We keep being asked for a way to move car bodies between two parallel skid conveyors, and I want our own floor-rail shuttle for it: a powered roller bed that takes a skid from one line, runs sideways on rails and hands it to the other. The lines are 2,550 mm apart. Skid and body weigh up to 1,000 kg; the runners are 50 mm wide, 800 mm apart, with their undersides 408 mm above the floor. The conveyors leave a clear gap of 5,400 mm for the bed, and we get 5.6 m of floor across the lines. It's a steel deck, up to 6 mm out of level, and we may not cut a pit. Keep the whole machine, rails included, under 800 kg so the plant's hoist can take it.

Travel is 1 m/s, with a crossing in under 8 seconds and the bed within 5 mm of the line when it stops. Skids go on and off at 24 m/min, either way. They sometimes arrive crooked and shove sideways with up to 5 kN. Bodies pick up static, so the skid must be earthed while it's aboard. The area is indoors and fenced. We get 400 V three-phase and 2,950 W of motor power. If the control fails, the shuttle must still stop short of its end stops, and if everything fails the stops must hold it, loaded and at full speed.

We'd build about 40 a year, and I want the works cost under €16,000. As you know, we're a sheet-metal and machine shop: the press brake takes 2,500 mm, and there's no money for casting patterns or press tools, only small simple moulds.

The designer's answer:

## What the loads come to

I expect the moving part to weigh a little over 500 kg empty, and reckon with 1,500 kg loaded.

- **Skid half aboard:** half the payload stands on the end roller. 500 × 9.81 / 2 = 2,450 N per tread.
- **Wheels:** that end roller is 2,128 from mid-bed, outside the rail at 1,480. The nearer carriage carries 2.4 + 4.9 × 3,608 / 2,960 = 8.4 kN, or 4.2 kN per wheel. I size the track for 4.9 kN. The other carriage keeps 1.4 kN, so the bed can't tip.
- **End stop:** 1,500 kg at 1 m/s is 750 J, or 375 J for each of two buffers. With about 34 mm of squeeze, ½·F·s gives 22 kN each.

## Fitting everything under 408 mm

| Choice | Taken | Rejected, and why |
|---|---|---|
| Wheels | 125 mm, outside the bed, in two carriages | Under the bed: their tops are at 237, the bed's underside at 230 |
| Side beams | Folded Z, 145 × 5 | Tube 140 × 70 × 5: about 70 kg more for the pair, and no access to nuts inside |
| Rails | Tube 70 × 40 × 5, about 75 kg the pair | Solid bar: 221 kg, which takes the machine past 800 |
| Travel drive | One motor, two cardan shafts | Two motors: another inverter and brake, and wheels 2,960 apart to keep in step |
| Guidance | Cam followers on one rail | Flanged wheels on both: they bind if the gauge varies |
| Conveying | One motor, toothed belts | A motor in each roller: five drives to buy and wire |

The carriages give a wheelbase of 1,380, though the bed is only 940 wide over its webs.

## Beams and track

The Z section's outer lip carries the belt guard, and its foot bolts to the carriages. If the whole payload stands on the middle roller, each beam sees 9,810 × 2.96 / 4 / 2 = 3.6 kNm. At the shaft slot that is about 100 MPa. Five cross members keep the beams from twisting. The brake's 2,500 mm means three welded lengths per beam.

Each rail stands on seven anchors. In the longest span, 875 mm, 4.9 kN gives 1.07 kNm and about 97 MPa, even as a simple beam. Nuts on M16 studs level it, about 10 mm up and 25 mm down.

## Moving sideways and stopping on the line

Accelerating at 0.6 m/s² takes 900 N, and rolling resistance at 3% another 440 N. A 2.2 kW gearmotor at 19.6:1 gives 130 Nm, or 2,080 N at the wheels, and 1 m/s at 153 rpm. Half the loaded weight on the driven wheels, at friction 0.6, grips with 4.4 kN.

If one driven wheel slips, the other can push only as hard as it grips, about 2.2 kN, at 1,480 from the middle. The guide pairs, 1,060 apart, then take 3.1 kN each. Their play on the rail is 0.4 mm.

Two staggered floor flags at each station overlap by 4 mm, so both switches answer only within 2 mm of the line. The first and last 450 mm of each crossing are run at 250 mm/s.

The brake's 10 Nm gives 3,140 N, or 2.1 m/s². With 0.1 s of delay, a stop from 1 m/s takes 340 mm and one from 300 mm/s takes 51 mm. So safety switches check the speed from 450 mm before each station, and overtravel trips 10 mm past it, 69 mm before the buffers.

## Five rollers on one motor

A stock 2,400 belt on two 34-tooth, 8 mm pitch pulleys sets the roller pitch: (2,400 − 272) / 2 = 1,064. Belts of 1,600 and 1,080 link the motor to the third and fourth rollers, which drive the others.

Moving the skid takes about 800 N, or 50 Nm. The 0.75 kW gearmotor gives 110 Nm, with a peak of 165. At the pulley's 43.3 mm pitch radius the peak is 3,810 N, and one belt may pull 4,500 N.

Each roller is a tube with two pressed hubs on 6206 bearings and a fixed 30 mm shaft. Screws in the shaft cradles push it along slots, which allow 7 mm either way, to tension the belt. Flange discs on the far side guide one runner with 5 mm of play each side; the near treads are plain. The second roller has steel treads to earth the skid. At the corners, vertical rollers 860 apart, face to face, steer the runners, which are 850 over their outsides.

## What each piece is made of

With 40 machines a year and no press tools, nearly everything is cut, folded, sawn or turned.

| Pieces | Material | Process |
|---|---|---|
| Rails; cross members | S355; S235 tube | Saw, drill |
| Side beams, carriages, tray, drive bracket | S235, 5 to 8 mm | Laser, fold; shaft slots milled |
| Belt guard, four lengths | DX51D, 2 mm | Laser, fold; no coating |
| Stops, striker cheeks | S355, 8 to 15 mm | Laser, weld |
| Roller hubs | S235 | Turn, tap |
| Pulleys; motor and wheel couplings | C45 | Turn, then mill teeth or broach |
| Wheel cores | Cast iron | Turn from continuously cast bar, broach |
| Tyres | TPU | Mould onto grooved, primed cores |
| Roller shafts, axles | C45 | Turn or saw, mill, grind |
| Corner rollers | PA6 | Turn |
| Scrapers | Acetal | Laser |

Wheels and rollers share one tyre size, 125 × 60 on a 110 core. The beams' end lengths, turned round, also serve the far side.

Bought: gearmotors, inverters, UCP208 pillow blocks, bearings, universal joints, belts, buffers, cable chain, switches and safety relay.

## Power to a moving bed

A floor duct 50 high passes under the left rail, whose underside is at 72, and feeds a cable chain in a trough. The chain bends at R100, ten diameters of its thickest cable. It carries 400 V, 24 V with the stop channels, and fieldbus. The 400 V and 24 V plugs differ, so they can't be swapped. Inverters and junction box hang on the far beam.

## Putting it together and servicing it

1. Bolt down the anchors, level the rails from the deck's highest point, fit stops, duct, chain and flags. Slotted shims from the box, up to 6 mm with screws to suit, bring each flag to its height under the switches.
2. Weld and paint the bed; hang the travel motor and cardan shafts.
3. Slide the carriage axles into the shaft hubs; bolt and dowel the carriages.
4. Fit the roller motor. Lower in the rollers with their belts looped on, and tension from the motor outward.
5. Fit electrics, guards and corner rollers; lower the shuttle on the rails, connect it and prove the stops.

The guard comes off with M6 screws, its end lengths only after the corner rollers. Hubs pull off their tubes for a new tyre or pulley.

## Check against the brief

| Target | Verdict |
|---|---|
| 1,000 kg payload | To be tested; beams and rails stay near 100 MPa by the sums above |
| Runner height 408 | Met empty, 408.5. The end sinks an estimated 5 mm under half a skid, to 403.5; to be tested. The buyer has yet to say what step the skids can take; if it's less, beams and track must be stiffer |
| Gap 5,400 | Met: 5,289 over the bolt heads at both ends |
| Floor 5.6 m, no pit | Met as drawn: 5,030 |
| Deck 6 mm out | Met for the rails, which go 10 up and 25 down. The floor flags need shims of up to 6, still to be drawn, as the safety switches pass only 5 and 8 above them. How thick the steel is, and whether we may tap it for the M10 anchors, is still to be asked |
| Under 800 kg | To be weighed: the pieces as drawn add up to about 780, and the carriage locks, gentler buffers, longer chain and flag shims have to fit into the other 20 |
| 1 m/s, under 8 s | Met as drawn: about 6.6 s at 0.6 m/s², with a slow zone at each end |
| Within 5 mm | 2 at the switches, under 4 at the far end with guide play; to be tested |
| 24 m/min, both ways | Met: 61 rpm on 125 treads |
| 5 kN sideways | Missed in part: the corner posts are sized for it, but it pushes along the rails, where the braked wheels of an empty shuttle grip with only 500 × 9.81 / 2 × 0.6 = 1.5 kN, so a full shove can move the bed off the line. A powered bolt on each carriage must lock it to the track at both stations before a skid may roll; its size, weight and share of the crossing time have to be worked out |
| Earthed skid | Path runs through the bearings; to be tested. If their grease breaks it, the steel roller needs an earthing brush |
| 400 V, 2,950 W | Met as drawn: 2.2 + 0.75 kW. That leaves nothing over, so the carriage locks may draw power only while the travel motor stands |
| Stops short if control fails | To be tested: 51 of 69 mm by calculation, if the motor stops pushing as soon as the switch trips. Should it push at its peak through the whole 0.1 s, it reaches 0.5 m/s and needs about 100 mm. So the inverter's torque-off delay has to be worked out before release, and the buffers set further back if it's too long |
| Stops hold a full-speed hit | Missed as drawn: the skid would come off, see below. Buffers rated 500 J for 375 J; stops to be tested |
| €16,000 | Not costed; that has to be done, undrawn parts included, before release. One travel motor, stock belts, tube rails and shared tyres serve it |

A full-speed buffer hit would unseat the skid, which is why each approach is speed-checked. That check can fail too, with the motor still pushing at its peak, 1.5 × 2,080 = 3,120 N. So hydraulic buffers with a longer stroke, and a cable chain that reaches as far, must let the bed stop at the brake's 2.1 m/s² even then: that takes 1² / (2 × 2.1) = 0.24 m and 1,500 × 2.1 + 3,120 = 6,270 N. Whether they fit the 5.6 m of floor and the 800 kg has to be worked out, and whether the skid stays on when the bed only coasts into them, at 6,270 / 1,500 = 4.2 m/s², has to be tested.

Trade-offs I accept:

- After an overtravel trip, a fitter must release the brake and push the shuttle back.
- Endless belts mean lifting rollers to change one.

Still open: the rollers, the cardan shafts and the belts' underside rely on the fence as their guard. Its gates must therefore stop the shuttle, which the buyer hasn't confirmed.

I have yet to draw the carriage locks, the gentler buffers, the longer-reaching cable chain and the flags' shims, so the model that follows lacks them. I won't release it for building until all four are in.

design.py (build123d, millimetres) builds the pieces and their assembly, and ends with product, the parts list, where each made piece names the folder of its shop programs. Part 1 of 4:

FILE: design.py
"""Floor-rail shuttle for car-body skids: a five-roller bed on two carriages. X runs along the bed, Y along the rails."""

import math

from build123d import *


PITCH = {4: 0.7, 5: 0.8, 6: 1, 8: 1.25, 10: 1.5, 12: 1.75, 16: 2}
CLEAR = {4: 4.5, 5: 5.5, 6: 6.6, 8: 9, 10: 11, 12: 13.5, 14: 15.5, 16: 17.5}
HEXAGON = {6: (10, 4, 5.2), 8: (13, 5.3, 6.8), 10: (16, 6.4, 8.4), 12: (18, 7.5, 10.8), 14: (21, 8.8, 12.8), 16: (24, 10, 14.8)}  # across flats, head, nut
WASHER = {6: (6.4, 12, 1.6), 8: (8.4, 16, 1.6), 10: (10.5, 20, 2), 12: (13, 24, 2.5), 14: (15, 28, 2.5), 16: (17, 30, 3), 20: (21, 37, 3)}  # ISO 7089
LOCK_NUT_H = {6: 7, 8: 9.2, 10: 11.4, 12: 14.4, 14: 17, 16: 19.6}
CLINCH_HOLE, RIVET_NUT_D, RIVET_NUT_L, RIVET_NUT_HEAD = 8.7, 9, 14, 0.5  # M6
WIDE_WASHER = {10: (10.5, 30, 2.5), 12: (13, 37, 3)}  # ISO 7093
KEY = {25: (8, 7, 4, 3.3), 35: (10, 8, 5, 3.3), 40: (12, 8, 5, 3.3)}  # DIN 6885: width, height, depth in shaft and in hub
KEY_L = {25: 50, 35: 45, 40: 56}
SLIP = 0.04  # play of a shaft in its hub
LEAD_IN = 1

# Bed
BED_L, BED_W, BED_Z = 5260, 940, 230
BEAM_H, BEAM_T, BEAM_R, BEAM_LIP, BEAM_FOOT = 145, 5, 5, 30, 60
SEAM_X = 880  # each side beam is welded from three lengths that the brake takes
END_X, WEB_Y, BEAM_TOP = BED_L / 2, BED_W / 2, BED_Z + BEAM_H
INNER_Y, FOOT_Z, FOOT_Y = WEB_Y - BEAM_T, BED_Z + BEAM_T, WEB_Y - 36
SLOTS, SLOT_W, SLOT_Z = ((1790, 2040), (2335, 2520)), 9, BED_Z + 70
END_BOLT_X, END_BOLT_ZS = END_X - 45, (BED_Z + 32, BED_Z + 112)
END_PLATE_ZS, END_TAB, END_LIP, END_LIP_W = (BED_Z + 12, BED_Z + 128), 70, 55, 880
CROSS_W, CROSS_H, CROSS_WALL, CROSS_R, CROSS_L = 80, 60, 4, 8, 910
GUARD_SEAMS = (-1240, -180, 1240)  # the belt guard is folded in four lengths
CROSS_XS, CROSS_NUT_X = (-2260, *GUARD_SEAMS, 2260), 20
LABEL_X, LABEL_Z, LABEL_L, LABEL_H, LABEL_T, LABEL_RIVET_X, RIVET_HOLE = -160, BED_Z + 80, 240, 66, 1, 110, 3.2

# Rollers and belts
ROLLER_PITCH, ROLLER_Z, SKID_TRACK = 1064, BED_Z + 116, 800
ROLLER_XS = [k * ROLLER_PITCH for k in range(-2, 3)]
STEEL_ROLLER = 1  # the second roller has steel treads, which earth the skid
TREAD_D, TREAD_W, CORE_D = 125, 60, 110
KEYING_ZS, KEYING_W, KEYING_D = (-18, 0, 18), 3, CORE_D - 2  # each tyre is cast on its core and into these grooves
TREAD_Y = SKID_TRACK / 2
SHAFT_D, SHAFT_TAP, SHAFT_FLATS, FLAT_L = 30, 28, 24, 18
SHIM = (13, SHAFT_FLATS, 1)  # picked to fill the play between shaft and web once the roller lies in its cradles
SHAFT_END = INNER_Y - SHIM[2]
SHAFT_SLOT = (26, CLEAR[12])  # from the motor outward, two screws push each roller along its slots, to tension its belt and set it square
CRADLE_T, CRADLE_ROOM, TENSION_L = 15, 23, 35
BEARING_GRIP, TREAD_GRIP, END_FLOAT = 0.02, 0.1, 0.3  # the turning outer rings are tight, so the bearings have C4 play; the roller floats between the shaft's clips
TUBE_D, TUBE_WALL, TUBE_L = 42.4, 4, 816
SEAT_D, SEAT_L, SEAT_GRIP = 42, 44, 0.06  # the hubs are pressed on the tube, and pull off again for a new pulley, flange or tyre
BEARING_D, BEARING_W, BEARING_SEAT = 62, 16, 15  # 6206; its seat lies this far out from the tread's middle
CLIP_D, CLIP_T, CLIP_GROOVE = 65, 2, 2.15  # DIN 472
SHAFT_CLIP_D, SHAFT_CLIP_W, SHAFT_CLIP_T, SHAFT_GROOVE = 29.2, 2.3, 1.5, 1.6  # snap ring SW 30 and its groove
SHAFT_CLIP_Y = TREAD_Y + BEARING_SEAT + BEARING_W + END_FLOAT
SPIGOT_D, PILOT_D, PILOT_L = 75, 50, 4
DISC_D, DISC_T, DISC_RIM, DISC_PCD, DISC_SCREWS = 154, 6, 4, 92, 6
HUB_TAP = 14
TEETH, PULLEY_D, PULLEY_BORE = 34, 85.2, 44  # HTD 8M
GROOVE_DEPTH, GROOVE_R, GROOVE_FLARE, TIP_R = 3.6, 2.63, 7, 1  # groove H8M of ISO 13050
LANE_W, RIB_D, PULLEY_PCD, PULLEY_SCREWS, SIDE_DISC_T = 32, 95, 66, 6, 3  # two pulleys and their discs are screwed together
LANE_ZS, PULLEY_L = (0, LANE_W + SIDE_DISC_T), 2 * LANE_W + SIDE_DISC_T
PULLEY_Y = -TREAD_Y + TREAD_W / 2
LANE_YS = (PULLEY_Y + LANE_W / 2, PULLEY_Y + PULLEY_L - LANE_W / 2)
BELT_W, BELT_T = 30, 2.6

# Roller drive
MOTOR_X, MOTOR_HEIGHT = 662.5, 71  # belts of 1600 and 1080 reach the third and fourth rollers
MOTOR_Y, MOTOR_Z = PULLEY_Y + PULLEY_L, BED_Z + MOTOR_HEIGHT
MOTOR_SHAFT_D, MOTOR_SHAFT_L, MOTOR_CASE_W, MOTOR_FOOT_T = 25, 60, 110, 14
END_WASHER = (CLEAR[10], 36, 6)
MOTOR_FEET = [(x, y) for x in (-68, 68) for y in (60, 160)]
TRAY_W, TRAY_H, TRAY_T, TRAY_R, TRAY_TONGUE, TRAY_YS, TRAY_BOLT_X = 240, 42, 8, 10, 190, (-250, 390), 65
JACK_Y, JACK_Z = MOTOR_Y + 110, BED_Z + 26

# Belt guard and entry rollers
GUARD_T, GUARD_R, GUARD_TOP, GUARD_FOOT = 2, 2, ROLLER_Z + 53, 28
GUARD_YS = (-WEB_Y - BEAM_LIP, -280)
GUARD_FOOT_Y, GUARD_FOOT_Z = GUARD_YS[1] + 16, FOOT_Z + CROSS_H + RIVET_NUT_HEAD
WINDOW_L, WINDOW_W = 86, 68
GUARD_WINDOW_L, GUARD_NOTCH_W = 90, 62  # tread and tube stay clear at both ends of the shaft's slots
POST_D, POST_Y, POST_H = 14, -WEB_Y - 15, GUARD_TOP - GUARD_T - BEAM_TOP
POST_XS = sorted([-2480, -1880, -710, 530, 1880, 2480, *[seam + s * CROSS_W / 2 for seam in GUARD_SEAMS for s in (-1, 1)]])
ENTRY_X, ENTRY_D, ENTRY_H, ENTRY_Z, ENTRY_PIN_D = END_X - 35, 80, 32, GUARD_TOP + 4, 20
ENTRY_T, ENTRY_EDGE, ENTRY_SPAN, ENTRY_PILOT_D = 8, 25, 90, 12  # the post stands in the outer of two holes, so one plate serves every corner
ENTRY_LEG_ZS = (-45, -90)  # its leg is bolted to the end plate's wall, which takes the skid's side force edgewise
CORNER_NOTCH = 12  # the beams' upper corners clear that plate's bend

# Carriages
GAUGE, CAR_L, CAR_W, CAR_H, CAR_T, CAR_R = 2960, 1630, 250, 55, 6, 8
RAIL_X, CAR_END = GAUGE / 2, CAR_L / 2
WHEEL_Y, AXLE_D, AXLE_END = 690, 40, 110
PILLOW_H, PILLOW_BOLT_Y, PILLOW_FOOT, PILLOW_X, INSERT_BACK = 49.2, 68.5, 18, 75, 19  # UCP208
CAR_UNDER = BED_Z - CAR_T
AXLE_Z = CAR_UNDER - PILLOW_H
RAIL_TOP = AXLE_Z - TREAD_D / 2
PILLOW_BOLTS = [(a * PILLOW_X, b * WHEEL_Y + c * PILLOW_BOLT_Y) for b in (-1, 1) for a in (-1, 1) for c in (-1, 1)]
CAR_BOLT_X, DOWEL_D, DOWEL_L = 70, 10, 20
PILLOW_PIN_D, PILLOW_PINS = 6, ((84, 17), (-84, -17))  # two dowels in each block's foot keep the axle square to the rail; their seats are reamed from the carriage's holes
DOWEL_SEAT, PILLOW_PIN_SEAT = (d - 0.03 for d in (DOWEL_D, PILLOW_PIN_D))  # tight in the carriage, free in the bed and in the blocks
STRIKER_W, STRIKER_H, STRIKER_T = 100, 80, 12
CHEEK_L, CHEEK_X, CHEEK_T, CHEEK_ARCH = 290, WINDOW_W / 2, 12, 26  # the cheeks carry the buffer's force past the wheel
WHEEL_END, SLEEVE_D = TREAD_W / 2 + 1, 46
SCRAPER_W, SCRAPER_T, SCRAPER_Z, SCRAPER_SCREW_X, CLAMP_H, CLAMP_T = 80, 6, 176, 26, 34, 5
GUIDE_Y, GUIDE_BAR, HANGER_X, HANGER_T = 530, (220, 50, 12), 88, 8
FOLLOWER_D, FOLLOWER_W, FOLLOWER_STUD, FOLLOWER_COLLAR, FOLLOWER_THROW = 35, 18, 16, 20, 1  # KRE35: its eccentric collar sets the play on the rail
GUIDE_Z = RAIL_TOP + 3

# Travel drive
BRACKET_W, BRACKET_H, BRACKET_NOSE, BRACKET_BOLT_X = 165, 50, 32, 40
GEAR_BOLTS = [(x, y) for x in (-BRACKET_BOLT_X, BRACKET_BOLT_X) for y in (-42, 100)]
STUB_D, STUB_L, GEAR_SHOULDER, AXLE_SHOULDER = 35, 58, 90, 140
HUB_D, HUB_L, HUB_FLANGE_T, HUB_SET_Z = 58, 60, 10, 25
CARDAN_D, CARDAN_PCD, CARDAN_PILOT, YOKE_T = 90, 74.5, 47, 7  # DIN flange 90
JOINT_L, YOKE_NECK, CARDAN_TUBE_D, CARDAN_WALL = 110, 25, 45, 3
SPLINE, SPLINE_TOOTH, SPLINE_L, SPLINE_COLLAR, SLIP_JOINT_L, SLIP_WAY = (6, 23, 28), 6, 100, 20, 200, 15  # ISO 14; each shaft telescopes 15 either way
SPLINE_END = SLIP_JOINT_L + SLIP_WAY + SPLINE_COLLAR
CARDAN_TUBE_L = RAIL_X - AXLE_SHOULDER - GEAR_SHOULDER - 2 * HUB_L - JOINT_L - SPLINE_END

# Track
RAIL_L, RAIL_W, RAIL_H, RAIL_WALL, RAIL_R = 5030, 70, 40, 5, 8
FOLLOWER_SPAN = RAIL_W + FOLLOWER_D + 0.4  # the followers touch one at a time
TRACK_Y, STROKE = -1300, 2550  # the rails' middle, and the way from this station to the other
SPLICE_HOLES, SPLICE_D = ((-20, 20), (20, 100)), 8  # from the rail's near end
ANCHOR_YS = (-2475, -1600, -800, 0, 800, 1600, 2475)
TIE, ANCHOR, STUD_X, STUD_L, FLOOR_BOLT_X, ANCHOR_HOLE = (340, 80, 12), (440, 80, 20), 146, 100, 192, 12.5  # thick enough for a wheel load of 4900 N and for the studs' thread
TIE_Z = RAIL_TOP - RAIL_H - TIE[2]
STOP_YS = (2275, 2225)  # far and near; each buffer stands 79 past its station
STOP_FACE, STOP_FOOT, GUSSET, GUSSET_TOE = (80, 98, 15), (70, 125, 8), (120, 44, 12), 12  # thick enough for a buffer's 22 kN
STOP_BOLTS = [(x, y) for x in (-18, 18) for y in (38, 120)]
STOP_BAR = (54, 200, 12)  # tapped bar inside the rail
BUFFER_D, BUFFER_L, BUFFER_Z, BUFFER_STUD = 70, 70, 65, 28
FREE_RUNS = [y - BUFFER_L - CAR_END - SCRAPER_T - CLAMP_T for y in STOP_YS]
TRAVEL = [TRACK_Y - FREE_RUNS[1], TRACK_Y + FREE_RUNS[0]]

# Supply
DUCT_W, DUCT_H, DUCT_WALL, DUCT_R = 100, 50, 2, 4
DUCT_X, DUCT_Y, DUCT_CORNER, DUCT_MITRE, DUCT_START_Y, DUCT_END_X = -1840, -925, 70, 22.5, 640, -1180
DUCT_RUN_L, DUCT_ELBOW_L, DUCT_SPUR_L = DUCT_START_Y - DUCT_Y - DUCT_CORNER, DUCT_CORNER * math.sqrt(2), DUCT_END_X - DUCT_X - DUCT_CORNER
LUG, PLUG_GRIP, PLUG_DEPTH, CONNECTOR_SCREW_SPAN = (40, 45, 6), 0.1, 24, 50
CHAIN_PLUG_L, FEED_LANES = 50, (-28, 0, 28)  # fieldbus, 24 V and 400 V
CHAIN_X, TROUGH_W, TROUGH_H, TROUGH_T, TROUGH_Y, TROUGH_L = -1050, 100, 60, 2, -850, 1700
CHAIN_W, CHAIN_H, CHAIN_R, LYING_LINKS, BENT_LINKS = 90, 36, 100, 32, 7  # its loop follows behind the bed, clear of the cardan shafts
CHAIN_PITCH = 2 * CHAIN_R * math.sin(math.pi / 2 / BENT_LINKS)
CHAIN_FIXED_Y, CHAIN_TOW_Y, CHAIN_END_L, CHAIN_T, CHAIN_SCREW_X = -760, WEB_Y + 65, 40, 4, 14
CHAIN_PIVOT, CHAIN_PIN_D = (CHAIN_END_L + CHAIN_H) / 2, 10
CHAIN_LOOP_Y, CHAIN_Z = CHAIN_FIXED_Y + CHAIN_PIVOT + LYING_LINKS * CHAIN_PITCH, TROUGH_T + CHAIN_H / 2
TOW_X, TOW_BOLT_X, TOW_Z = -1160, 22, TROUGH_T + 2 * CHAIN_R
CHANNEL, CHANNEL_L, CHANNEL_BOLT_XS = (40, 40, 2.5), 3700, (-1820, -500, 500, 1820)
COVER_L, COVER_XS = 900, (-1350, 1050)
EARTH_X = -740  # the frame's earth stud, on a bare spot of the far beam's foot
CLIP_HOLE, WEB_CLIP_X, FOOT_CLIP_XS, END_CLIP_Y = 6.6, 2190, (-930, -700, -540, 400), 160  # cable clips
LINK_CLIP_XS, LINK_CLIP_Z = (-505, -110, 80), BED_Z + 30  # these carry the leads to the roller inverter
CAR_CLIP_YS, BRACKET_CLIP_YS, BRACKET_CLIP_Z = (-585, -250, 250), (-780, -580, -110, 380), -23
JUNCTION_X, INVERTER_XS = -700, (-310, 280)
BOX_PLATE_W, BOX_PLATE_T, BOX_HANG_X, BOX_HANG_Y = 350, 3, 120, WEB_Y + 18
BOX, BOX_Y, BOX_Z = (300, 130, 145), WEB_Y + CHANNEL[1] + BOX_PLATE_T, BED_Z + 5
BOX_LUGS, LUG_T = [(x, z) for x in (-162, 162) for z in (20, 110)], 4
JUNCTION = (300, 160, 180)
JUNCTION_DROP = JUNCTION[2] - BOX[2]
RELAY_W, MONITOR_W, RELAY_H, RELAY_DEPTH, RELAY_X, MONITOR_X, TERMINAL_XS = 45, 22.5, 100, 120, 72, 107, (-105, 45)
GLANDS = {"earth": (-40, 40), "roller power": (-5, 40), "travel power": (30, 40), "roller control": (66, 28), "near limit": (66, 63), "far limit": (66, 98), "travel control": (66, 133),
          "near zone": (MONITOR_X, 46), "far zone": (MONITOR_X, 81), "encoder": (MONITOR_X, 116)}
FEED_PLUGS, FEED_PLUG_DROP, FEED_PLUG_L = ((-110, 125), (-80, 45)), 32, 45  # 400 V and 24 V
LID_SCREWS = [(x, z) for x in (-140, 140) for z in (10, JUNCTION[2] - 10)]
ISOLATOR_AT, BUTTON_AT, DIN_Z, DIN_SCREW_XS = (-100, 80), (0, 85), 92, (-118, 130)
PORTS = {"power": (-120, 90), "motor": (120, 90), "control": (-70, 90), "bus in": (-120, 25), "bus out": (20, 90), **{k: (-60 + 35 * k, 40) for k in range(5)}}

# Switches
SWITCH, SWITCH_L, SWITCH_HOLE_X, SWITCH_HOLE_Z = 40, 85, 10, 47
SKID_SWITCH_XS, SKID_SWITCH_Z, BRACKET_SLOT_X, BRACKET_STEP, ARM_T = (-2360, 1920, 2360), ROLLER_Z + 50, 14, 30, 5
PLACE_SWITCH_XS, PLACE_SWITCH_Y, FLAG_Z = (1645, 1750, 1855), -CAR_END - SWITCH / 2, BED_Z - 35
PLACE_SWITCH_Z = FLAG_Z + 10
ARM_XS, ARM_FOOT, ARM_H, ARM_BOLT_Y = (-100, 405), 42, 42, -CAR_END + 28
LIMIT_X, ZONE_X, LIMIT_D, LIMIT_Z, LIMIT_L = 2000, 2450, 18, FLAG_Z + 5, 90
ZONE_D, ZONE_GAP = 30, 8  # the zone switches stay clear of their flags while a skid presses the bed's end down
LIMIT_HOLE, ZONE_HOLE = (d + 0.5 for d in (LIMIT_D, ZONE_D))
EYE_YS, EYE_HOLE, EYE_H = (0, 225), 18, 20
FLAG_W, FLAG_T, FLAG_R, FLAG_FOOT, FLAG_BOLT_YS, FLAG_SLOT = 50, LUG[2], 14, 155, (82, 126), 35  # the slots set each switching point
FLAG_STAGGER = FLAG_W / 2 - 2  # a station's two flags overlap by 4, so both switches answer only within 2 of the line
OVERTRAVEL_L = 150  # the flag stays under its switch until the buffers are pressed home
OVERTRAVEL_Y = FOOT_Y + OVERTRAVEL_L - FLAG_W / 2 + 10  # the switch trips 10 past the station and 69 before the buffers; a stop from 300 mm/s takes 51
SLOW_ZONE, SLOW_L, SLOW_T, SLOW_FOOT, SLOW_BOLT_SPAN = 450, 550, 3, 45, 450  # speed is checked from this far before a station; a stop from 1000 mm/s takes 340
SLOW_BOLTS = [(FLAG_W / 2 + SLOW_FOOT - 18, y) for y in (-SLOW_BOLT_SPAN / 2, SLOW_BOLT_SPAN / 2)]

X, Y, Z = Vector(1, 0, 0), Vector(0, 1, 0), Vector(0, 0, 1)
ON_BASE = (Align.CENTER, Align.CENTER, Align.MIN)


def outside(d, z0, z1, edge=LEAD_IN):
    """Radius and height along a chamfered diameter."""
    return [(d / 2 - edge, z0), (d / 2, z0 + edge), (d / 2, z1 - edge), (d / 2 - edge, z1)]


def inside(d, z0, z1, edge=LEAD_IN):
    """Radius and height along a bore with a lead-in at each mouth."""
    return [(d / 2 + edge, z0), (d / 2, z0 + edge), (d / 2, z1 - edge), (d / 2 + edge, z1)]


def hub_bore(z0):
    """Tube socket, shaft way and bearing seat."""
    socket, mouth = TUBE_L / 2 - TREAD_Y, TREAD_W / 2 + DISC_T
    return [*inside(SEAT_D, z0, 0)[:2], (SEAT_D / 2, socket), (18, socket), (18, BEARING_SEAT - 3), (27, BEARING_SEAT - 3), (27, BEARING_SEAT), ((BEARING_D - BEARING_GRIP) / 2, BEARING_SEAT),
            *inside(BEARING_D - BEARING_GRIP, 0, mouth, 0.8)[2:]]


def hub_outside(pilot_d, pilot_l):
    half = TREAD_W / 2
    return [*outside(pilot_d, -half - pilot_l, 0, 0.5)[:2], (pilot_d / 2, -half), *outside(CORE_D, -half, half, 0.5), (SPIGOT_D / 2 - 0.05, half), *outside(SPIGOT_D - 0.1, 0, half + DISC_T, 0.5)[2:]]


COLLAR_H = ENTRY_Z - BEAM_TOP - ENTRY_T
TUBE_END = [(TUBE_D / 2, TUBE_L / 2 - SEAT_L - 1), ((SEAT_D + SEAT_GRIP) / 2, TUBE_L / 2 - SEAT_L), ((SEAT_D + SEAT_GRIP) / 2, TUBE_L / 2 - 2), (SEAT_D / 2 - 0.25, TUBE_L / 2)]
SLEEVE_L = PILLOW_X - INSERT_BACK - WHEEL_END
PROFILE = {  # outside and inside of each turned piece
    "drive hub": (hub_outside(PILOT_D - 0.1, PILOT_L), hub_bore(-TREAD_W / 2 - PILOT_L)),
    "guide hub": (hub_outside(SPIGOT_D - 0.1, DISC_T), hub_bore(-TREAD_W / 2 - DISC_T)),
    "flange disc": ([(DISC_D / 2, 0), (DISC_D / 2, DISC_RIM), (TREAD_D / 2, DISC_T)], [(SPIGOT_D / 2 + 0.15, 0), *inside(SPIGOT_D + 0.3, 0, DISC_T)[2:]]),
    "steel tread": (outside(TREAD_D, -TREAD_W / 2, TREAD_W / 2), inside(CORE_D - TREAD_GRIP, -TREAD_W / 2, TREAD_W / 2)),
    "roller shaft": (outside(SHAFT_D - SLIP, -SHAFT_END, SHAFT_END, 0.4), []),
    "roller tube": ([*[(r, -z) for r, z in TUBE_END[::-1]], *TUBE_END], [(TUBE_D / 2 - TUBE_WALL, s * TUBE_L / 2) for s in (-1, 1)]),
    "roller pulley": ([*outside(PULLEY_D, 0, LANE_W, 0.5), (PILOT_D / 2 - 0.05, LANE_W), *outside(PILOT_D - 0.1, 0, LANE_ZS[1] + PILOT_L, 0.5)[2:]],
                      [*inside(PILOT_D, 0, 0, 0.5)[:2], (PILOT_D / 2, PILOT_L + 1), (PULLEY_BORE / 2, PILOT_L + 1), *inside(PULLEY_BORE, 0, LANE_ZS[1] + PILOT_L, 0.5)[2:]]),
    "motor pulley": (outside(PULLEY_D, 0, LANE_W, 0.5), inside(MOTOR_SHAFT_D, 0, LANE_W, 0.5)),
    "wheel core": ([*outside(60, -WHEEL_END, 0, 0.5)[:2], (30, -TREAD_W / 2), *outside(CORE_D, -TREAD_W / 2, TREAD_W / 2, 0.5), (30, TREAD_W / 2), *outside(60, 0, WHEEL_END, 0.5)[2:]], inside(AXLE_D, -WHEEL_END, WHEEL_END)),
    "wheel sleeve": (outside(SLEEVE_D, 0, SLEEVE_L, 0.5), inside(AXLE_D + 0.2, 0, SLEEVE_L, 0.5)),
    "idle axle": (outside(AXLE_D - SLIP, -AXLE_END, AXLE_END), []),
    "driven axle": ([*outside(AXLE_D - SLIP, -AXLE_END, AXLE_SHOULDER, 0.5), ((STUB_D - SLIP) / 2, AXLE_SHOULDER), *outside(STUB_D - SLIP, 0, AXLE_SHOULDER + STUB_L)[2:]], []),
    "flange hub": ([*outside(HUB_D, 0, 0)[:2], (HUB_D / 2, HUB_L - HUB_FLANGE_T), *outside(CARDAN_D, HUB_L - HUB_FLANGE_T, HUB_L), ((CARDAN_PILOT - SLIP) / 2, HUB_L), *outside(CARDAN_PILOT - SLIP, 0, HUB_L + 2, 0.5)[2:]], inside(STUB_D, 0, HUB_L + 2, 0.6)),
    "guard post": (outside(POST_D, 0, POST_H, 0.5), []),
    "entry post": ([*outside(ENTRY_PILOT_D - 0.2, -7, 0, 0.5)[:2], (ENTRY_PILOT_D / 2 - 0.1, 0), *outside(28, 0, COLLAR_H, 0.5), (ENTRY_PIN_D / 2 - 0.15, COLLAR_H), *outside(ENTRY_PIN_D - 0.3, 0, COLLAR_H + ENTRY_H + 0.5)[2:]], []),
    "entry roller": ([*outside(ENTRY_D, 0, 0, 2)[:2], *outside(ENTRY_D, 0, ENTRY_H, 5)[2:]], inside(ENTRY_PIN_D, 0, ENTRY_H)),
}


def turn(outer, inner=()):
    """Revolves the half section between two profiles about Z."""
    back = list(inner)[::-1] or [(0, outer[-1][1]), (0, outer[0][1])]
    with BuildSketch(Plane.XZ) as half:
        Polygon(*outer, *back, align=None)
    revolve(half.sketch, Axis.Z)


def rods(points, way, d, length, mode=Mode.ADD):
    with Locations(*[Plane(p, z_dir=way) for p in points]):
        Cylinder(d / 2, length, align=ON_BASE, mode=mode)


def holes(points, way, d, depth):
    if points:
        rods(points, way, d, depth, Mode.SUBTRACT)


def blind_threads(points, way, d, depth):
    """Tapped holes, drilled three pitches deeper."""
    core, deep = (d - PITCH[d]) / 2, depth + 3 * PITCH[d]
    holes(points, way, d, depth)
    holes(points, way, 2 * core, deep)
    with Locations(*[Plane(Vector(p) + way * deep, z_dir=way) for p in points]):
        Cone(core, 0, 0.6 * core, align=ON_BASE, mode=Mode.SUBTRACT)


def block(xs, ys, zs, mode=Mode.ADD):
    with Locations((sum(xs) / 2, sum(ys) / 2, sum(zs) / 2)):
        Box(abs(xs[1] - xs[0]), abs(ys[1] - ys[0]), abs(zs[1] - zs[0]), mode=mode)


def about(size, middle=0):
    return middle - size / 2, middle + size / 2


def folded(plane, line, t, r):
    """Section of a sheet with square bends of inside radius r; the metal lies left of the line."""
    face = [Vector(p) for p in line]
    ways = [(b - a).normalized() for a, b in zip(face, face[1:])]
    left = [Z.cross(w) * t for w in ways]
    back = [face[0] + left[0], *(p + a + b for p, a, b in zip(face[1:], left, left[1:])), face[-1] + left[-1]]
    with BuildSketch(plane) as section:
        Polygon(*face, *back[::-1], align=None)
        for k in range(1, len(face) - 1):
            radii = (r + t, r) if ways[k - 1].cross(ways[k]).Z > 0 else (r, r + t)
            for corner, radius in zip((face[k], back[k]), radii):
                fillet(section.vertices().sort_by_distance(corner)[0], radius)
    return section.sketch


def plate(size, r, middle=(0, 0), plane=Plane.XY):
    with BuildSketch(plane) as outline:
        with Locations(middle):
            RectangleRounded(size[0], size[1], r)
    extrude(outline.sketch, size[2])


def hollow_section(plane, w, h, wall, r):
    with BuildSketch(plane) as section:
        RectangleRounded(w, h, r)
        RectangleRounded(w - 2 * wall, h - 2 * wall, r - wall, mode=Mode.SUBTRACT)
    return section.sketch


def key_seat(d, z):
    """On the +X side of a shaft along Z."""
    with BuildSketch(Plane.YZ.offset(d / 2 - KEY[d][2])) as seat:
        with Locations((0, z)):
            SlotOverall(KEY_L[d], KEY[d][0], rotation=90)
    extrude(seat.sketch, d / 2, mode=Mode.SUBTRACT)


def keyway(d, zs):
    block((0, d / 2 + KEY[d][3]), about(KEY[d][0]), zs, Mode.SUBTRACT)


def hexagon(flats, z0, z1, mode=Mode.ADD):
    with BuildSketch(Plane.XY.offset(z0)) as six:
        RegularPolygon(flats / 2, 6, major_radius=False)
    extrude(six.sketch, z1 - z0, mode=mode)


# ---------------------------------------------------------------- track

def make_rail():
    with BuildPart() as rail:
        extrude(hollow_section(Plane.XZ, RAIL_W, RAIL_H, RAIL_WALL, RAIL_R), RAIL_L / 2, both=True)
        holes([(x, s * (stop + y), RAIL_H / 2) for s, stop in zip((1, -1), STOP_YS) for x, y in STOP_BOLTS], -Z, CLEAR[10], RAIL_WALL)
        holes([(x, y - RAIL_L / 2, RAIL_H / 2) for x, y in SPLICE_HOLES], -Z, SPLICE_D, RAIL_WALL)
    return rail.part


def make_tie_plate():
    with BuildPart() as tie:
        plate(TIE, 2)
        holes([(s * STUD_X, 0, 0) for s in (-1, 1)], Z, CLEAR[16], TIE[2])
    return tie.part


def make_anchor_plate():
    with BuildPart() as anchor:
        plate(ANCHOR, 2)
        holes([(s * STUD_X, 0, 0) for s in (-1, 1)], Z, 16, ANCHOR[2])
        holes([(s * FLOOR_BOLT_X, 0, 0) for s in (-1, 1)], Z, ANCHOR_HOLE, ANCHOR[2])
    return anchor.part


def make_stop_face():
    w, h, t = STOP_FACE
    with BuildPart() as face:
        with BuildSketch() as outline:
            Rectangle(w, h, align=(Align.CENTER, Align.MIN))
            fillet(outline.vertices().group_by(Axis.Y)[-1], 12)
        extrude(amount=t)
        holes([(0, BUFFER_Z, 0)], Z, 12, t)
    return face.part


def make_stop_foot():
    with BuildPart() as foot:
        block(about(STOP_FOOT[0]), (STOP_FACE[2], STOP_FACE[2] + STOP_FOOT[1]), (0, STOP_FOOT[2]))
        holes([(x, y, 0) for x, y in STOP_BOLTS], Z, CLEAR[10], STOP_FOOT[2])
    return foot.part


def make_stop_bar():
    with BuildPart() as bar:
        plate(STOP_BAR, 4, (0, STOP_BOLTS[-1][1]))
        holes([(x, y, 0) for x, y in STOP_BOLTS], Z, 10, STOP_BAR[2])
    return bar.part


def make_stop_gusset():
    length, h, t = GUSSET
    with BuildPart() as gusset:
        with BuildSketch():
            Polygon((6, 0), (length, 0), (length, GUSSET_TOE), (12, h), (0, h), (0, 6), align=None)
        extrude(amount=t)
    return gusset.part


def duct_length(length, mitred):
    """A length of floor duct along +X; its mitres turn it to the left."""
    a, b = (DUCT_W * math.tan(math.radians(DUCT_MITRE)) * m for m in mitred)
    with BuildPart() as duct:
        extrude(hollow_section(Plane.YZ.offset(-DUCT_W), DUCT_W, DUCT_H, DUCT_WALL, DUCT_R), length + 2 * DUCT_W)
        with BuildSketch():
            Polygon((-a, -DUCT_W), (length + b, -DUCT_W), (length - b, DUCT_W), (a, DUCT_W), align=None)
        extrude(amount=DUCT_H, both=True, mode=Mode.INTERSECT)
    return duct.part


def make_duct_run():
    with BuildPart() as run:
        add(duct_length(DUCT_RUN_L, (0, 1)))
        holes([(PLUG_DEPTH / 2, y, DUCT_H / 2) for y in about(CONNECTOR_SCREW_SPAN)], -Z, CLEAR[4], DUCT_WALL)
    return run.part


def make_duct_elbow():
    return duct_length(DUCT_ELBOW_L, (1, 1))


def make_duct_spur():
    with BuildPart() as spur:
        add(duct_length(DUCT_SPUR_L, (1, 0)))
        holes([(DUCT_SPUR_L - PLUG_DEPTH / 2, y, DUCT_H / 2) for y in about(CONNECTOR_SCREW_SPAN)], -Z, CLEAR[4], DUCT_WALL)
    return spur.part


def make_chain_trough():
    """y = 0 is its near end."""
    half = TROUGH_W / 2
    with BuildPart() as trough:
        extrude(folded(Plane.XZ, [(-half, TROUGH_H), (-half, 0), (half, 0), (half, TROUGH_H)], TROUGH_T, TROUGH_T), -TROUGH_L)
        holes([(x, CHAIN_FIXED_Y - TROUGH_Y, 0) for x in about(2 * CHAIN_SCREW_X)], Z, CLEAR[6], TROUGH_T)
    return trough.part


def make_duct_lug():
    with BuildPart() as lug:
        plate(LUG, 2, (0, LUG[1] / 2))
        holes([(0, LUG[1] - 18, 0)], Z, CLEAR[10], LUG[2])
    return lug.part


def floor_flag(length):
    """Its top reaches that far from the leg, toward -Y."""
    half = FLAG_W / 2
    with BuildPart() as flag:
        extrude(folded(Plane.YZ, [(half - length, FLAG_Z - FLAG_T), (half, FLAG_Z - FLAG_T), (half, 0), (FLAG_FOOT, 0)], FLAG_T, FLAG_R), half, both=True)
        with BuildSketch():
            with Locations(*[(0, y) for y in FLAG_BOLT_YS]):
                SlotOverall(FLAG_SLOT, CLEAR[10], rotation=90)
        extrude(amount=FLAG_T, mode=Mode.SUBTRACT)
    return flag.part


def make_flag():
    return floor_flag(FLAG_W)


def make_overtravel_flag():
    return floor_flag(OVERTRAVEL_L)


def make_slow_flag():
    half, under = FLAG_W / 2, LIMIT_Z - ZONE_GAP - SLOW_T
    with BuildPart() as flag:
        extrude(folded(Plane.XZ, [(-half, under), (half, under), (half, 0), (half + SLOW_FOOT, 0)], SLOW_T, SLOW_T), SLOW_L / 2, both=True)
        holes([(x, y, 0) for x, y in SLOW_BOLTS], Z, CLEAR[10], SLOW_T)
    return flag.part


# ---------------------------------------------------------------- bed

def beam_length(x0, x1, side):
    """A Z section from x0 to x1 with the holes that fall in it. The web's outer face is y = 0; side is -1 for the near beam, 1 for the far one."""
    def both(xs):
        return [s * x for s in (-1, 1) for x in xs]

    def in_web(xs, z, d):
        holes([(x, 0, z - BED_Z) for x in xs if x0 < x < x1], Y * -side, d, BEAM_T)

    def in_foot(xs, d):
        holes([(x, side * (FOOT_Y - WEB_Y), 0) for x in xs if x0 < x < x1], Z, d, BEAM_T)

    line = [(side * BEAM_LIP, BEAM_H - BEAM_T), (0, BEAM_H - BEAM_T), (0, 0), (-side * BEAM_FOOT, 0)]
    with BuildPart() as beam:
        extrude(folded(Plane.YZ.offset(x0), line[::-side], BEAM_T, BEAM_R), x1 - x0)
        for x in [x for x in about(BED_L) if x0 <= x <= x1]:
            block(about(2 * CORNER_NOTCH, x), about(2 * BEAM_FOOT), (BEAM_H - CORNER_NOTCH, BEAM_H), Mode.SUBTRACT)
        for z in END_BOLT_ZS:
            in_web(both([END_BOLT_X]), z, CLEAR[10])
        in_web(both([WEB_CLIP_X]), SLOT_Z, CLIP_HOLE)
        slots = [(x, ROLLER_Z, SHAFT_SLOT) for x in ROLLER_XS] + [(x, SLOT_Z, (b - a, SLOT_W)) for a, b in SLOTS for x in about(a + b)]
        with BuildSketch(Plane.XZ):
            for x, z, size in [slot for slot in slots if x0 < slot[0] < x1]:
                with Locations((x, z - BED_Z)):
                    SlotOverall(*size)
        extrude(amount=BEAM_T, both=True, mode=Mode.SUBTRACT)
        in_foot(both(about(2 * CAR_BOLT_X, RAIL_X)), CLEAR[16])
        in_foot(both([RAIL_X]), DOWEL_D)
        in_foot(both([BRACKET_BOLT_X]), CLEAR[12])
        in_foot(about(2 * TRAY_BOLT_X, MOTOR_X), CLEAR[10])
        in_foot(both([LIMIT_X]), LIMIT_HOLE)
        in_foot(both([ZONE_X]), ZONE_HOLE)
        in_foot(both(about(2 * TOW_BOLT_X, TOW_X)), CLEAR[8])
        in_foot([side * x for x in FOOT_CLIP_XS if side > 0 or abs(x) > SEAM_X], CLIP_HOLE)  # turned round, the end lengths serve the far beam too
        if side < 0:
            in_web(about(2 * LABEL_RIVET_X, LABEL_X), LABEL_Z, RIVET_HOLE)
        else:
            in_web(CHANNEL_BOLT_XS, SLOT_Z, CLEAR[8])
            in_web(LINK_CLIP_XS, LINK_CLIP_Z, CLIP_HOLE)
            in_foot([EARTH_X], CLEAR[6])
            holes([(x, BOX_HANG_Y - WEB_Y, BEAM_H) for box in (JUNCTION_X, *INVERTER_XS) for x in about(2 * BOX_HANG_X, box)], -Z, 5, BEAM_T)
    return beam.part


def make_beam_left_end():
    return beam_length(-END_X, -SEAM_X, -1)


def make_beam_right_end():
    return beam_length(SEAM_X, END_X, -1)


def make_near_beam_middle():
    return beam_length(-SEAM_X, SEAM_X, -1)


def make_far_beam_middle():
    return beam_length(-SEAM_X, SEAM_X, 1)


def make_cross_member():
    with BuildPart() as member:
        extrude(hollow_section(Plane.XZ, CROSS_W, CROSS_H, CROSS_WALL, CROSS_R), CROSS_L / 2, both=True)
        holes([(x, GUARD_FOOT_Y, CROSS_H / 2) for x in about(2 * CROSS_NUT_X)], -Z, RIVET_NUT_D, CROSS_WALL)
    return member.part


def make_end_plate():
    """Its outer face is x = 0, its top z = 0."""
    low, high = (z - BEAM_TOP for z in END_PLATE_ZS)
    with BuildPart() as end:
        extrude(folded(Plane.XY.offset(low), [(-END_TAB, -INNER_Y), (0, -INNER_Y), (0, INNER_Y), (-END_TAB, INNER_Y)], BEAM_T, BEAM_R), high - low)
        extrude(folded(Plane.XZ, [(0, high), (0, 0), (-END_LIP, 0)], BEAM_T, BEAM_R), END_LIP_W / 2, both=True)
        holes([(END_BOLT_X - END_X, -WEB_Y, z - BEAM_TOP) for z in END_BOLT_ZS], Y, CLEAR[10], BED_W)
        holes([(ENTRY_X - END_X, s * (WEB_Y - y), 0) for s in (-1, 1) for y in (ENTRY_SPAN / 2, ENTRY_SPAN)], -Z, CLEAR[10], BEAM_T)
        holes([(0, y, z) for y in about(BED_W - ENTRY_SPAN) for z in ENTRY_LEG_ZS], -X, CLEAR[10], BEAM_T)
        holes([(0, y, SLOT_Z - BEAM_TOP) for y in about(2 * END_CLIP_Y)], -X, CLIP_HOLE, BEAM_T)
        holes([(ENTRY_X - END_X, y, 0) for eye in EYE_YS for y in about(2 * EYE_HOLE, eye)], -Z, 4, BEAM_T)
    return end.part


def make_label():
    with BuildPart() as label:
        plate((LABEL_L, LABEL_H, LABEL_T), 2)
        holes([(x, 0, 0) for x in about(2 * LABEL_RIVET_X)], Z, RIVET_HOLE, LABEL_T)
    return label.part


def guard_length(x0, x1):
    """Belt guard with tread windows, and notches for the roller tubes; z = 0 is the beam's top."""
    near, far = GUARD_YS
    top, foot = GUARD_TOP - BEAM_TOP, GUARD_FOOT_Z - BEAM_TOP
    line = [(near + GUARD_T, 1), (near + GUARD_T, top - GUARD_T), (far, top - GUARD_T), (far, foot), (far + GUARD_FOOT, foot)]
    skirt = (far - 1, far + GUARD_FOOT)
    with BuildPart() as guard:
        extrude(folded(Plane.YZ.offset(x0 + 0.5), line, GUARD_T, GUARD_R), x1 - x0 - 1)
        for x in [x for x in ROLLER_XS if x0 < x < x1]:
            with BuildSketch(Plane.XY.offset(top)):
                with Locations((x, -TREAD_Y)):
                    RectangleRounded(GUARD_WINDOW_L, WINDOW_W, 4)
            extrude(amount=-GUARD_T, mode=Mode.SUBTRACT)
            block(about(GUARD_NOTCH_W, x), skirt, (foot, ROLLER_Z + TUBE_D / 2 + 6 - BEAM_TOP), Mode.SUBTRACT)
        if x0 < MOTOR_X < x1:
            block(about(MOTOR_CASE_W + 20, MOTOR_X), skirt, (foot, MOTOR_Z + 42 - BEAM_TOP), Mode.SUBTRACT)
        for s in [s for s in (-1, 1) if x0 < s * ENTRY_X < x1]:
            block((s * (END_X - END_LIP - 5), s * END_X), skirt, (foot, 3), Mode.SUBTRACT)
            holes([(s * ENTRY_X, -WEB_Y, top)], -Z, 32, GUARD_T)
        holes([(x, POST_Y, top) for x in POST_XS if x0 < x < x1], -Z, 7, GUARD_T)
        holes([(x, GUARD_FOOT_Y, foot) for c in CROSS_XS for x in about(2 * CROSS_NUT_X, c) if x0 < x < x1], Z, 7, GUARD_T)
    return guard.part


def make_left_guard():
    return guard_length(-END_X, GUARD_SEAMS[0])


def make_middle_guard():
    return guard_length(*GUARD_SEAMS[:2])


def make_motor_guard():
    return guard_length(*GUARD_SEAMS[1:])


def make_right_guard():
    return guard_length(GUARD_SEAMS[-1], END_X)


def make_guard_post():
    with BuildPart() as post:
        turn(*PROFILE["guard post"])
        blind_threads([(0, 0, POST_H)], -Z, 6, HUB_TAP)
    return post.part


def make_entry_plate():
    """It lies on the corner and hangs over the bed's end; the origin is under its middle bolt."""
    wall, half, low = END_X - ENTRY_X, ENTRY_SPAN / 2 + ENTRY_EDGE, ENTRY_LEG_ZS[-1] - 18
    with BuildPart() as entry:
        extrude(folded(Plane.XZ, [(-ENTRY_EDGE, 0), (wall, 0), (wall, low)], ENTRY_T, BEAM_R + BEAM_T), half, both=True)
        with BuildSketch(Plane.YZ.offset(wall)):
            Polygon((ENTRY_EDGE, low), (half, low), (half, ENTRY_LEG_ZS[0]), align=None)
            mirror(about=Plane.YZ)
        extrude(amount=ENTRY_T, both=True, mode=Mode.SUBTRACT)
        holes([(0, y, 0) for y in about(ENTRY_SPAN)], Z, ENTRY_PILOT_D, ENTRY_T)
        holes([(0, 0, 0)], Z, CLEAR[10], ENTRY_T)
        holes([(wall, 0, z) for z in ENTRY_LEG_ZS], X, CLEAR[10], ENTRY_T)
    return entry.part


def make_entry_post():
    with BuildPart() as post:
        turn(*PROFILE["entry post"])
        blind_threads([(0, 0, COLLAR_H + ENTRY_H + 0.5)], -Z, 10, 22)
    return post.part


def make_entry_roller():
    with BuildPart() as roller:
        turn(*PROFILE["entry roller"])
    return roller.part


# ---------------------------------------------------------------- rollers and their drive

def make_shaft_cradle():
    """Welded inside the web. The shaft's lower flat slides on it, pushed by the screw in its upright; the origin is on the shaft's axis."""
    flat, back = SHAFT_FLATS / 2, CRADLE_ROOM + CRADLE_T
    with BuildPart() as cradle:
        with BuildSketch() as outline:
            Polygon((-CRADLE_ROOM, -flat), (-CRADLE_ROOM, -flat - CRADLE_T), (back, -flat - CRADLE_T), (back, flat), (CRADLE_ROOM, flat), (CRADLE_ROOM, -flat), align=None)
            chamfer(outline.vertices().sort_by_distance((CRADLE_ROOM, flat))[0], 4)
        extrude(amount=CRADLE_T / 2, both=True)
        holes([(back, 0, 0)], -X, 8, CRADLE_T)
    return cradle.part


def ring_grooves(zs, w, d):
    """Grooves about Z, down to diameter d."""
    with BuildSketch(Plane.XZ) as grooves:
        with Locations(*[(d / 2, z) for z in zs]):
            Rectangle(2, w, align=(Align.MIN, Align.CENTER))
    revolve(grooves.sketch, Axis.Z, mode=Mode.SUBTRACT)


def make_roller_shaft():
    with BuildPart() as shaft:
        turn(*PROFILE["roller shaft"])
        ring_grooves(about(2 * SHAFT_CLIP_Y + SHAFT_GROOVE), SHAFT_GROOVE, SHAFT_CLIP_D)
        for s in (-1, 1):
            blind_threads([(0, 0, s * SHAFT_END)], Z * -s, 12, SHAFT_TAP)
            for side in (-1, 1):
                block(about(SHAFT_D), (side * SHAFT_FLATS / 2, side * SHAFT_D), (s * (SHAFT_END - FLAT_L), s * SHAFT_END), Mode.SUBTRACT)
    return shaft.part


def make_roller_tube():
    with BuildPart() as tube:
        turn(*PROFILE["roller tube"])
    return tube.part


def circle_of(pcd, count, z=0, first=45):
    return [(pcd / 2 * math.cos(a), pcd / 2 * math.sin(a), z) for a in (math.radians(first + 360 * k / count) for k in range(count))]


def pulley_screws(z=0):
    return circle_of(PULLEY_PCD, PULLEY_SCREWS, z, 0)


def make_drive_hub():
    """z = 0 is the tread's middle; +Z points to the beam."""
    with BuildPart() as hub:
        turn(*PROFILE["drive hub"])
        ring_grooves(KEYING_ZS, KEYING_W, KEYING_D)
        holes([(0, 0, BEARING_SEAT + BEARING_W)], Z, CLIP_D, CLIP_GROOVE)
        blind_threads(pulley_screws(-TREAD_W / 2), Z, 6, HUB_TAP)
    return hub.part


def make_guide_hub():
    with BuildPart() as hub:
        turn(*PROFILE["guide hub"])
        ring_grooves(KEYING_ZS, KEYING_W, KEYING_D)
        holes([(0, 0, BEARING_SEAT + BEARING_W)], Z, CLIP_D, CLIP_GROOVE)
        for s in (-1, 1):
            blind_threads(circle_of(DISC_PCD, DISC_SCREWS, s * TREAD_W / 2, 0), Z * -s, 6, HUB_TAP)
    return hub.part


def make_flange_disc():
    with BuildPart() as disc:
        turn(*PROFILE["flange disc"])
        holes(circle_of(DISC_PCD, DISC_SCREWS, 0, 0), Z, CLEAR[6], DISC_T)
    return disc.part


def make_steel_tread():
    with BuildPart() as tread:
        turn(*PROFILE["steel tread"])
    return tread.part


def tyre():
    """The same on wheels and rollers."""
    rim = outside(CORE_D, *about(TREAD_W), 0.5)
    ribs = [(d / 2, z + s * KEYING_W / 2) for z in KEYING_ZS for d, s in ((CORE_D, -1), (KEYING_D, -1), (KEYING_D, 1), (CORE_D, 1))]
    with BuildPart() as ring:
        turn(outside(TREAD_D, *about(TREAD_W), 1.5), [*rim[:2], *ribs, *rim[2:]])
    return ring.part


def make_roller_tyre():
    return tyre()


def groove_side(off=0):
    """One side of the groove at +X, or a line that far off it: where the root ends, where the flank ends, and where the round tip meets the rim."""
    root, flank = Vector(PULLEY_D / 2 - GROOVE_DEPTH + GROOVE_R, 0), X.rotate(Axis.Z, GROOVE_FLARE)
    across = Z.cross(flank)
    start = root + across * (GROOVE_R + TIP_R)
    tip = start + flank * (math.sqrt((PULLEY_D / 2 - TIP_R) ** 2 - start.dot(across) ** 2) - start.dot(flank))
    return root + across * (GROOVE_R - off), tip - across * (TIP_R + off), tip.normalized() * (PULLEY_D / 2 + off)


def pulley(profile):
    """One toothed lane."""
    upper = groove_side()
    lower = [Vector(p.X, -p.Y) for p in upper]
    with BuildSketch() as groove:
        with BuildLine():
            RadiusArc(lower[0], upper[0], GROOVE_R)
            for (root, flank, rim), turning in ((upper, -1), (lower, 1)):
                Line(root, flank)
                RadiusArc(flank, rim, turning * TIP_R)
            Polyline(upper[2], upper[2] + X, lower[2] + X, lower[2])
        make_face()
    with BuildPart() as wheel:
        turn(*profile)
        with BuildSketch():
            with PolarLocations(0, TEETH):
                add(groove.sketch)
        extrude(amount=LANE_W, both=True, mode=Mode.SUBTRACT)
        holes(pulley_screws(), Z, CLEAR[6], LANE_W)
    return wheel.part


def make_roller_pulley():
    return pulley(PROFILE["roller pulley"])


def make_motor_pulley():
    with BuildPart() as wheel:
        add(pulley(PROFILE["motor pulley"]))
        keyway(MOTOR_SHAFT_D, (0, LANE_W))
    return wheel.part


def make_pulley_disc():
    with BuildPart() as disc:
        Cylinder(RIB_D / 2, SIDE_DISC_T, align=ON_BASE)
        Hole(PILOT_D / 2 + 0.15)
        holes(pulley_screws(), Z, CLEAR[6], SIDE_DISC_T)
    return disc.part


def make_pulley_washer():
    return make_washer(*END_WASHER)


def make_motor_tray():
    """z = 0 is the face that the gearmotor stands on."""
    half = TRAY_W / 2
    with BuildPart() as tray:
        extrude(folded(Plane.XZ.offset(-TRAY_YS[1]), [(-half, TRAY_H), (-half, -TRAY_T), (half, -TRAY_T), (half, TRAY_H)], TRAY_T, TRAY_R), TRAY_YS[1] - TRAY_YS[0])
        plate((TRAY_TONGUE, CROSS_L, -TRAY_T), 6)
        with BuildSketch():
            with Locations(*[(x, MOTOR_Y + y) for x, y in MOTOR_FEET]):
                SlotOverall(20, CLEAR[8])
        extrude(amount=-TRAY_T, mode=Mode.SUBTRACT)
        holes([(x, y, 0) for x in about(2 * TRAY_BOLT_X) for y in about(2 * FOOT_Y)], -Z, CLEAR[10], TRAY_T)
        holes([(-half, JACK_Y, JACK_Z - BED_Z)], X, 8, TRAY_W)
    return tray.part


# ---------------------------------------------------------------- carriages and travel drive

def inverted_channel(w, h, y0, y1):
    extrude(folded(Plane.XZ.offset(-y1), [(w / 2, -h), (w / 2, 0), (-w / 2, 0), (-w / 2, -h)], CAR_T, CAR_R), y1 - y0)

def make_carriage():
    with BuildPart() as carriage:
        inverted_channel(CAR_W, CAR_H, -CAR_END, CAR_END)
        with BuildSketch():
            with GridLocations(1, 2 * WHEEL_Y, 1, 2):
                RectangleRounded(WINDOW_W, WINDOW_L, 4)
        extrude(amount=-CAR_T, mode=Mode.SUBTRACT)
        with BuildSketch(Plane.YZ):
            with Locations(*[(y, AXLE_Z - BED_Z - 10) for y in about(2 * WHEEL_Y)]):
                SlotCenterToCenter(20, AXLE_D + 6, rotation=90)
        extrude(amount=CAR_W, both=True, mode=Mode.SUBTRACT)
        holes([(x, y, 0) for x, y in PILLOW_BOLTS], -Z, CLEAR[14], CAR_T)
        holes([(x + across, y + along, 0) for x in about(2 * PILLOW_X) for y in about(2 * WHEEL_Y) for along, across in PILLOW_PINS], -Z, PILLOW_PIN_SEAT, CAR_T)
        holes([(x, y, 0) for x in about(2 * CAR_BOLT_X) for y in about(2 * FOOT_Y)], -Z, CLEAR[16], CAR_T)
        holes([(0, y, 0) for y in about(2 * FOOT_Y)], -Z, DOWEL_SEAT, CAR_T)
        holes([(x, ARM_BOLT_Y, 0) for x in about(2 * PILLOW_X)], -Z, 6, CAR_T)
        holes([(PILLOW_X, y, 0) for y in CAR_CLIP_YS], -Z, CLIP_HOLE, CAR_T)
    return carriage.part


def make_striker():
    """y = 0 is the edge that is welded under the carriage."""
    with BuildPart() as striker:
        block(about(STRIKER_W), (-STRIKER_H, 0), (0, STRIKER_T))
        holes([(x, SCRAPER_Z - CAR_UNDER, 0) for x in about(2 * SCRAPER_SCREW_X)], Z, 6, STRIKER_T)
    return striker.part


def make_striker_cheek():
    """Welded along its inner side; it arches over the wheel's sleeve."""
    axle, low = CAR_END - WHEEL_Y - STRIKER_T, CAR_T - CAR_H
    with BuildPart() as cheek:
        with BuildSketch():
            Polygon((0, -8), (0, -STRIKER_H), (40, -STRIKER_H), (axle - 35, low), (axle + 45, low), (CHEEK_L, -8), (CHEEK_L, 0), (8, 0), align=None)
            with Locations((axle, -PILLOW_H)):
                Circle(CHEEK_ARCH, mode=Mode.SUBTRACT)
        extrude(amount=CHEEK_T)
    return cheek.part


def make_scraper():
    reach = SCRAPER_Z - RAIL_TOP - 1
    with BuildPart() as scraper:
        plate((SCRAPER_W, reach + CLAMP_H / 2, SCRAPER_T), 2, (0, (CLAMP_H / 2 - reach) / 2))
        with BuildSketch():
            with GridLocations(2 * SCRAPER_SCREW_X, 1, 2, 1):
                SlotOverall(16, CLEAR[6], rotation=90)
        extrude(amount=SCRAPER_T, mode=Mode.SUBTRACT)
    return scraper.part


COUNTERSINK_D = 13.5  # ISO 10642 M6


def make_scraper_clamp():
    with BuildPart() as clamp:
        plate((SCRAPER_W, CLAMP_H, CLAMP_T), 2)
        with Locations(*[(x, 0, CLAMP_T) for x in about(2 * SCRAPER_SCREW_X)]):
            CounterSinkHole(CLEAR[6] / 2, COUNTERSINK_D / 2, counter_sink_angle=90)
    return clamp.part


def make_guide_bar():
    with BuildPart() as bar:
        plate(GUIDE_BAR, 4)
        holes([(x, 0, 0) for x in about(FOLLOWER_SPAN)], Z, FOLLOWER_COLLAR, GUIDE_BAR[2])
    return bar.part


def make_guide_hanger():
    with BuildPart() as hanger:
        block(about(GUIDE_BAR[1]), (GUIDE_Z + GUIDE_BAR[2] - CAR_UNDER, 0), (0, HANGER_T))
    return hanger.part


def make_wheel_core():
    with BuildPart() as core:
        turn(*PROFILE["wheel core"])
        ring_grooves(KEYING_ZS, KEYING_W, KEYING_D)
        keyway(AXLE_D, (-WHEEL_END, WHEEL_END))
    return core.part


def make_wheel_tyre():
    return tyre()


def make_wheel_sleeve():
    with BuildPart() as sleeve:
        turn(*PROFILE["wheel sleeve"])
    return sleeve.part


def make_idle_axle():
    with BuildPart() as axle:
        turn(*PROFILE["idle axle"])
        key_seat(AXLE_D, 0)
    return axle.part


def make_driven_axle():
    with BuildPart() as axle:
        turn(*PROFILE["driven axle"])
        key_seat(AXLE_D, 0)
        key_seat(STUB_D, AXLE_SHOULDER + STUB_L / 2)
    return axle.part


def make_flange_hub():
    with BuildPart() as hub:
        turn(*PROFILE["flange hub"])
        keyway(STUB_D, (0, HUB_L + 2))
        holes(circle_of(CARDAN_PCD, 4, HUB_L), -Z, 8, HUB_FLANGE_T)
        holes([(0, 0, HUB_SET_Z)], X, 8, HUB_D / 2)
    return hub.part


def make_cardan_tube():
    with BuildPart() as tube:
        Cylinder(CARDAN_TUBE_D / 2, CARDAN_TUBE_L, align=ON_BASE)
        Hole(CARDAN_TUBE_D / 2 - CARDAN_WALL)
    return tube.part


def make_drive_bracket():
    with BuildPart() as bracket:
        inverted_channel(BRACKET_W, BRACKET_H, -CAR_END, WEB_Y)
        with BuildSketch(Plane.YZ):
            Polygon((-CAR_END, -BRACKET_H), (-WEB_Y, -BRACKET_H), (-WHEEL_Y + 40, -BRACKET_NOSE), (-CAR_END, -BRACKET_NOSE), align=None)
        extrude(amount=BRACKET_W, both=True, mode=Mode.SUBTRACT)
        holes([(x, y, 0) for x in about(2 * BRACKET_BOLT_X) for y in about(2 * FOOT_Y)], -Z, CLEAR[12], CAR_T)
        holes([(x, -WHEEL_Y - y, 0) for x, y in GEAR_BOLTS], -Z, CLEAR[12], CAR_T)
        holes([(BRACKET_W / 2, y, BRACKET_CLIP_Z) for y in BRACKET_CLIP_YS], -X, CLIP_HOLE, CAR_T)
    return bracket.part
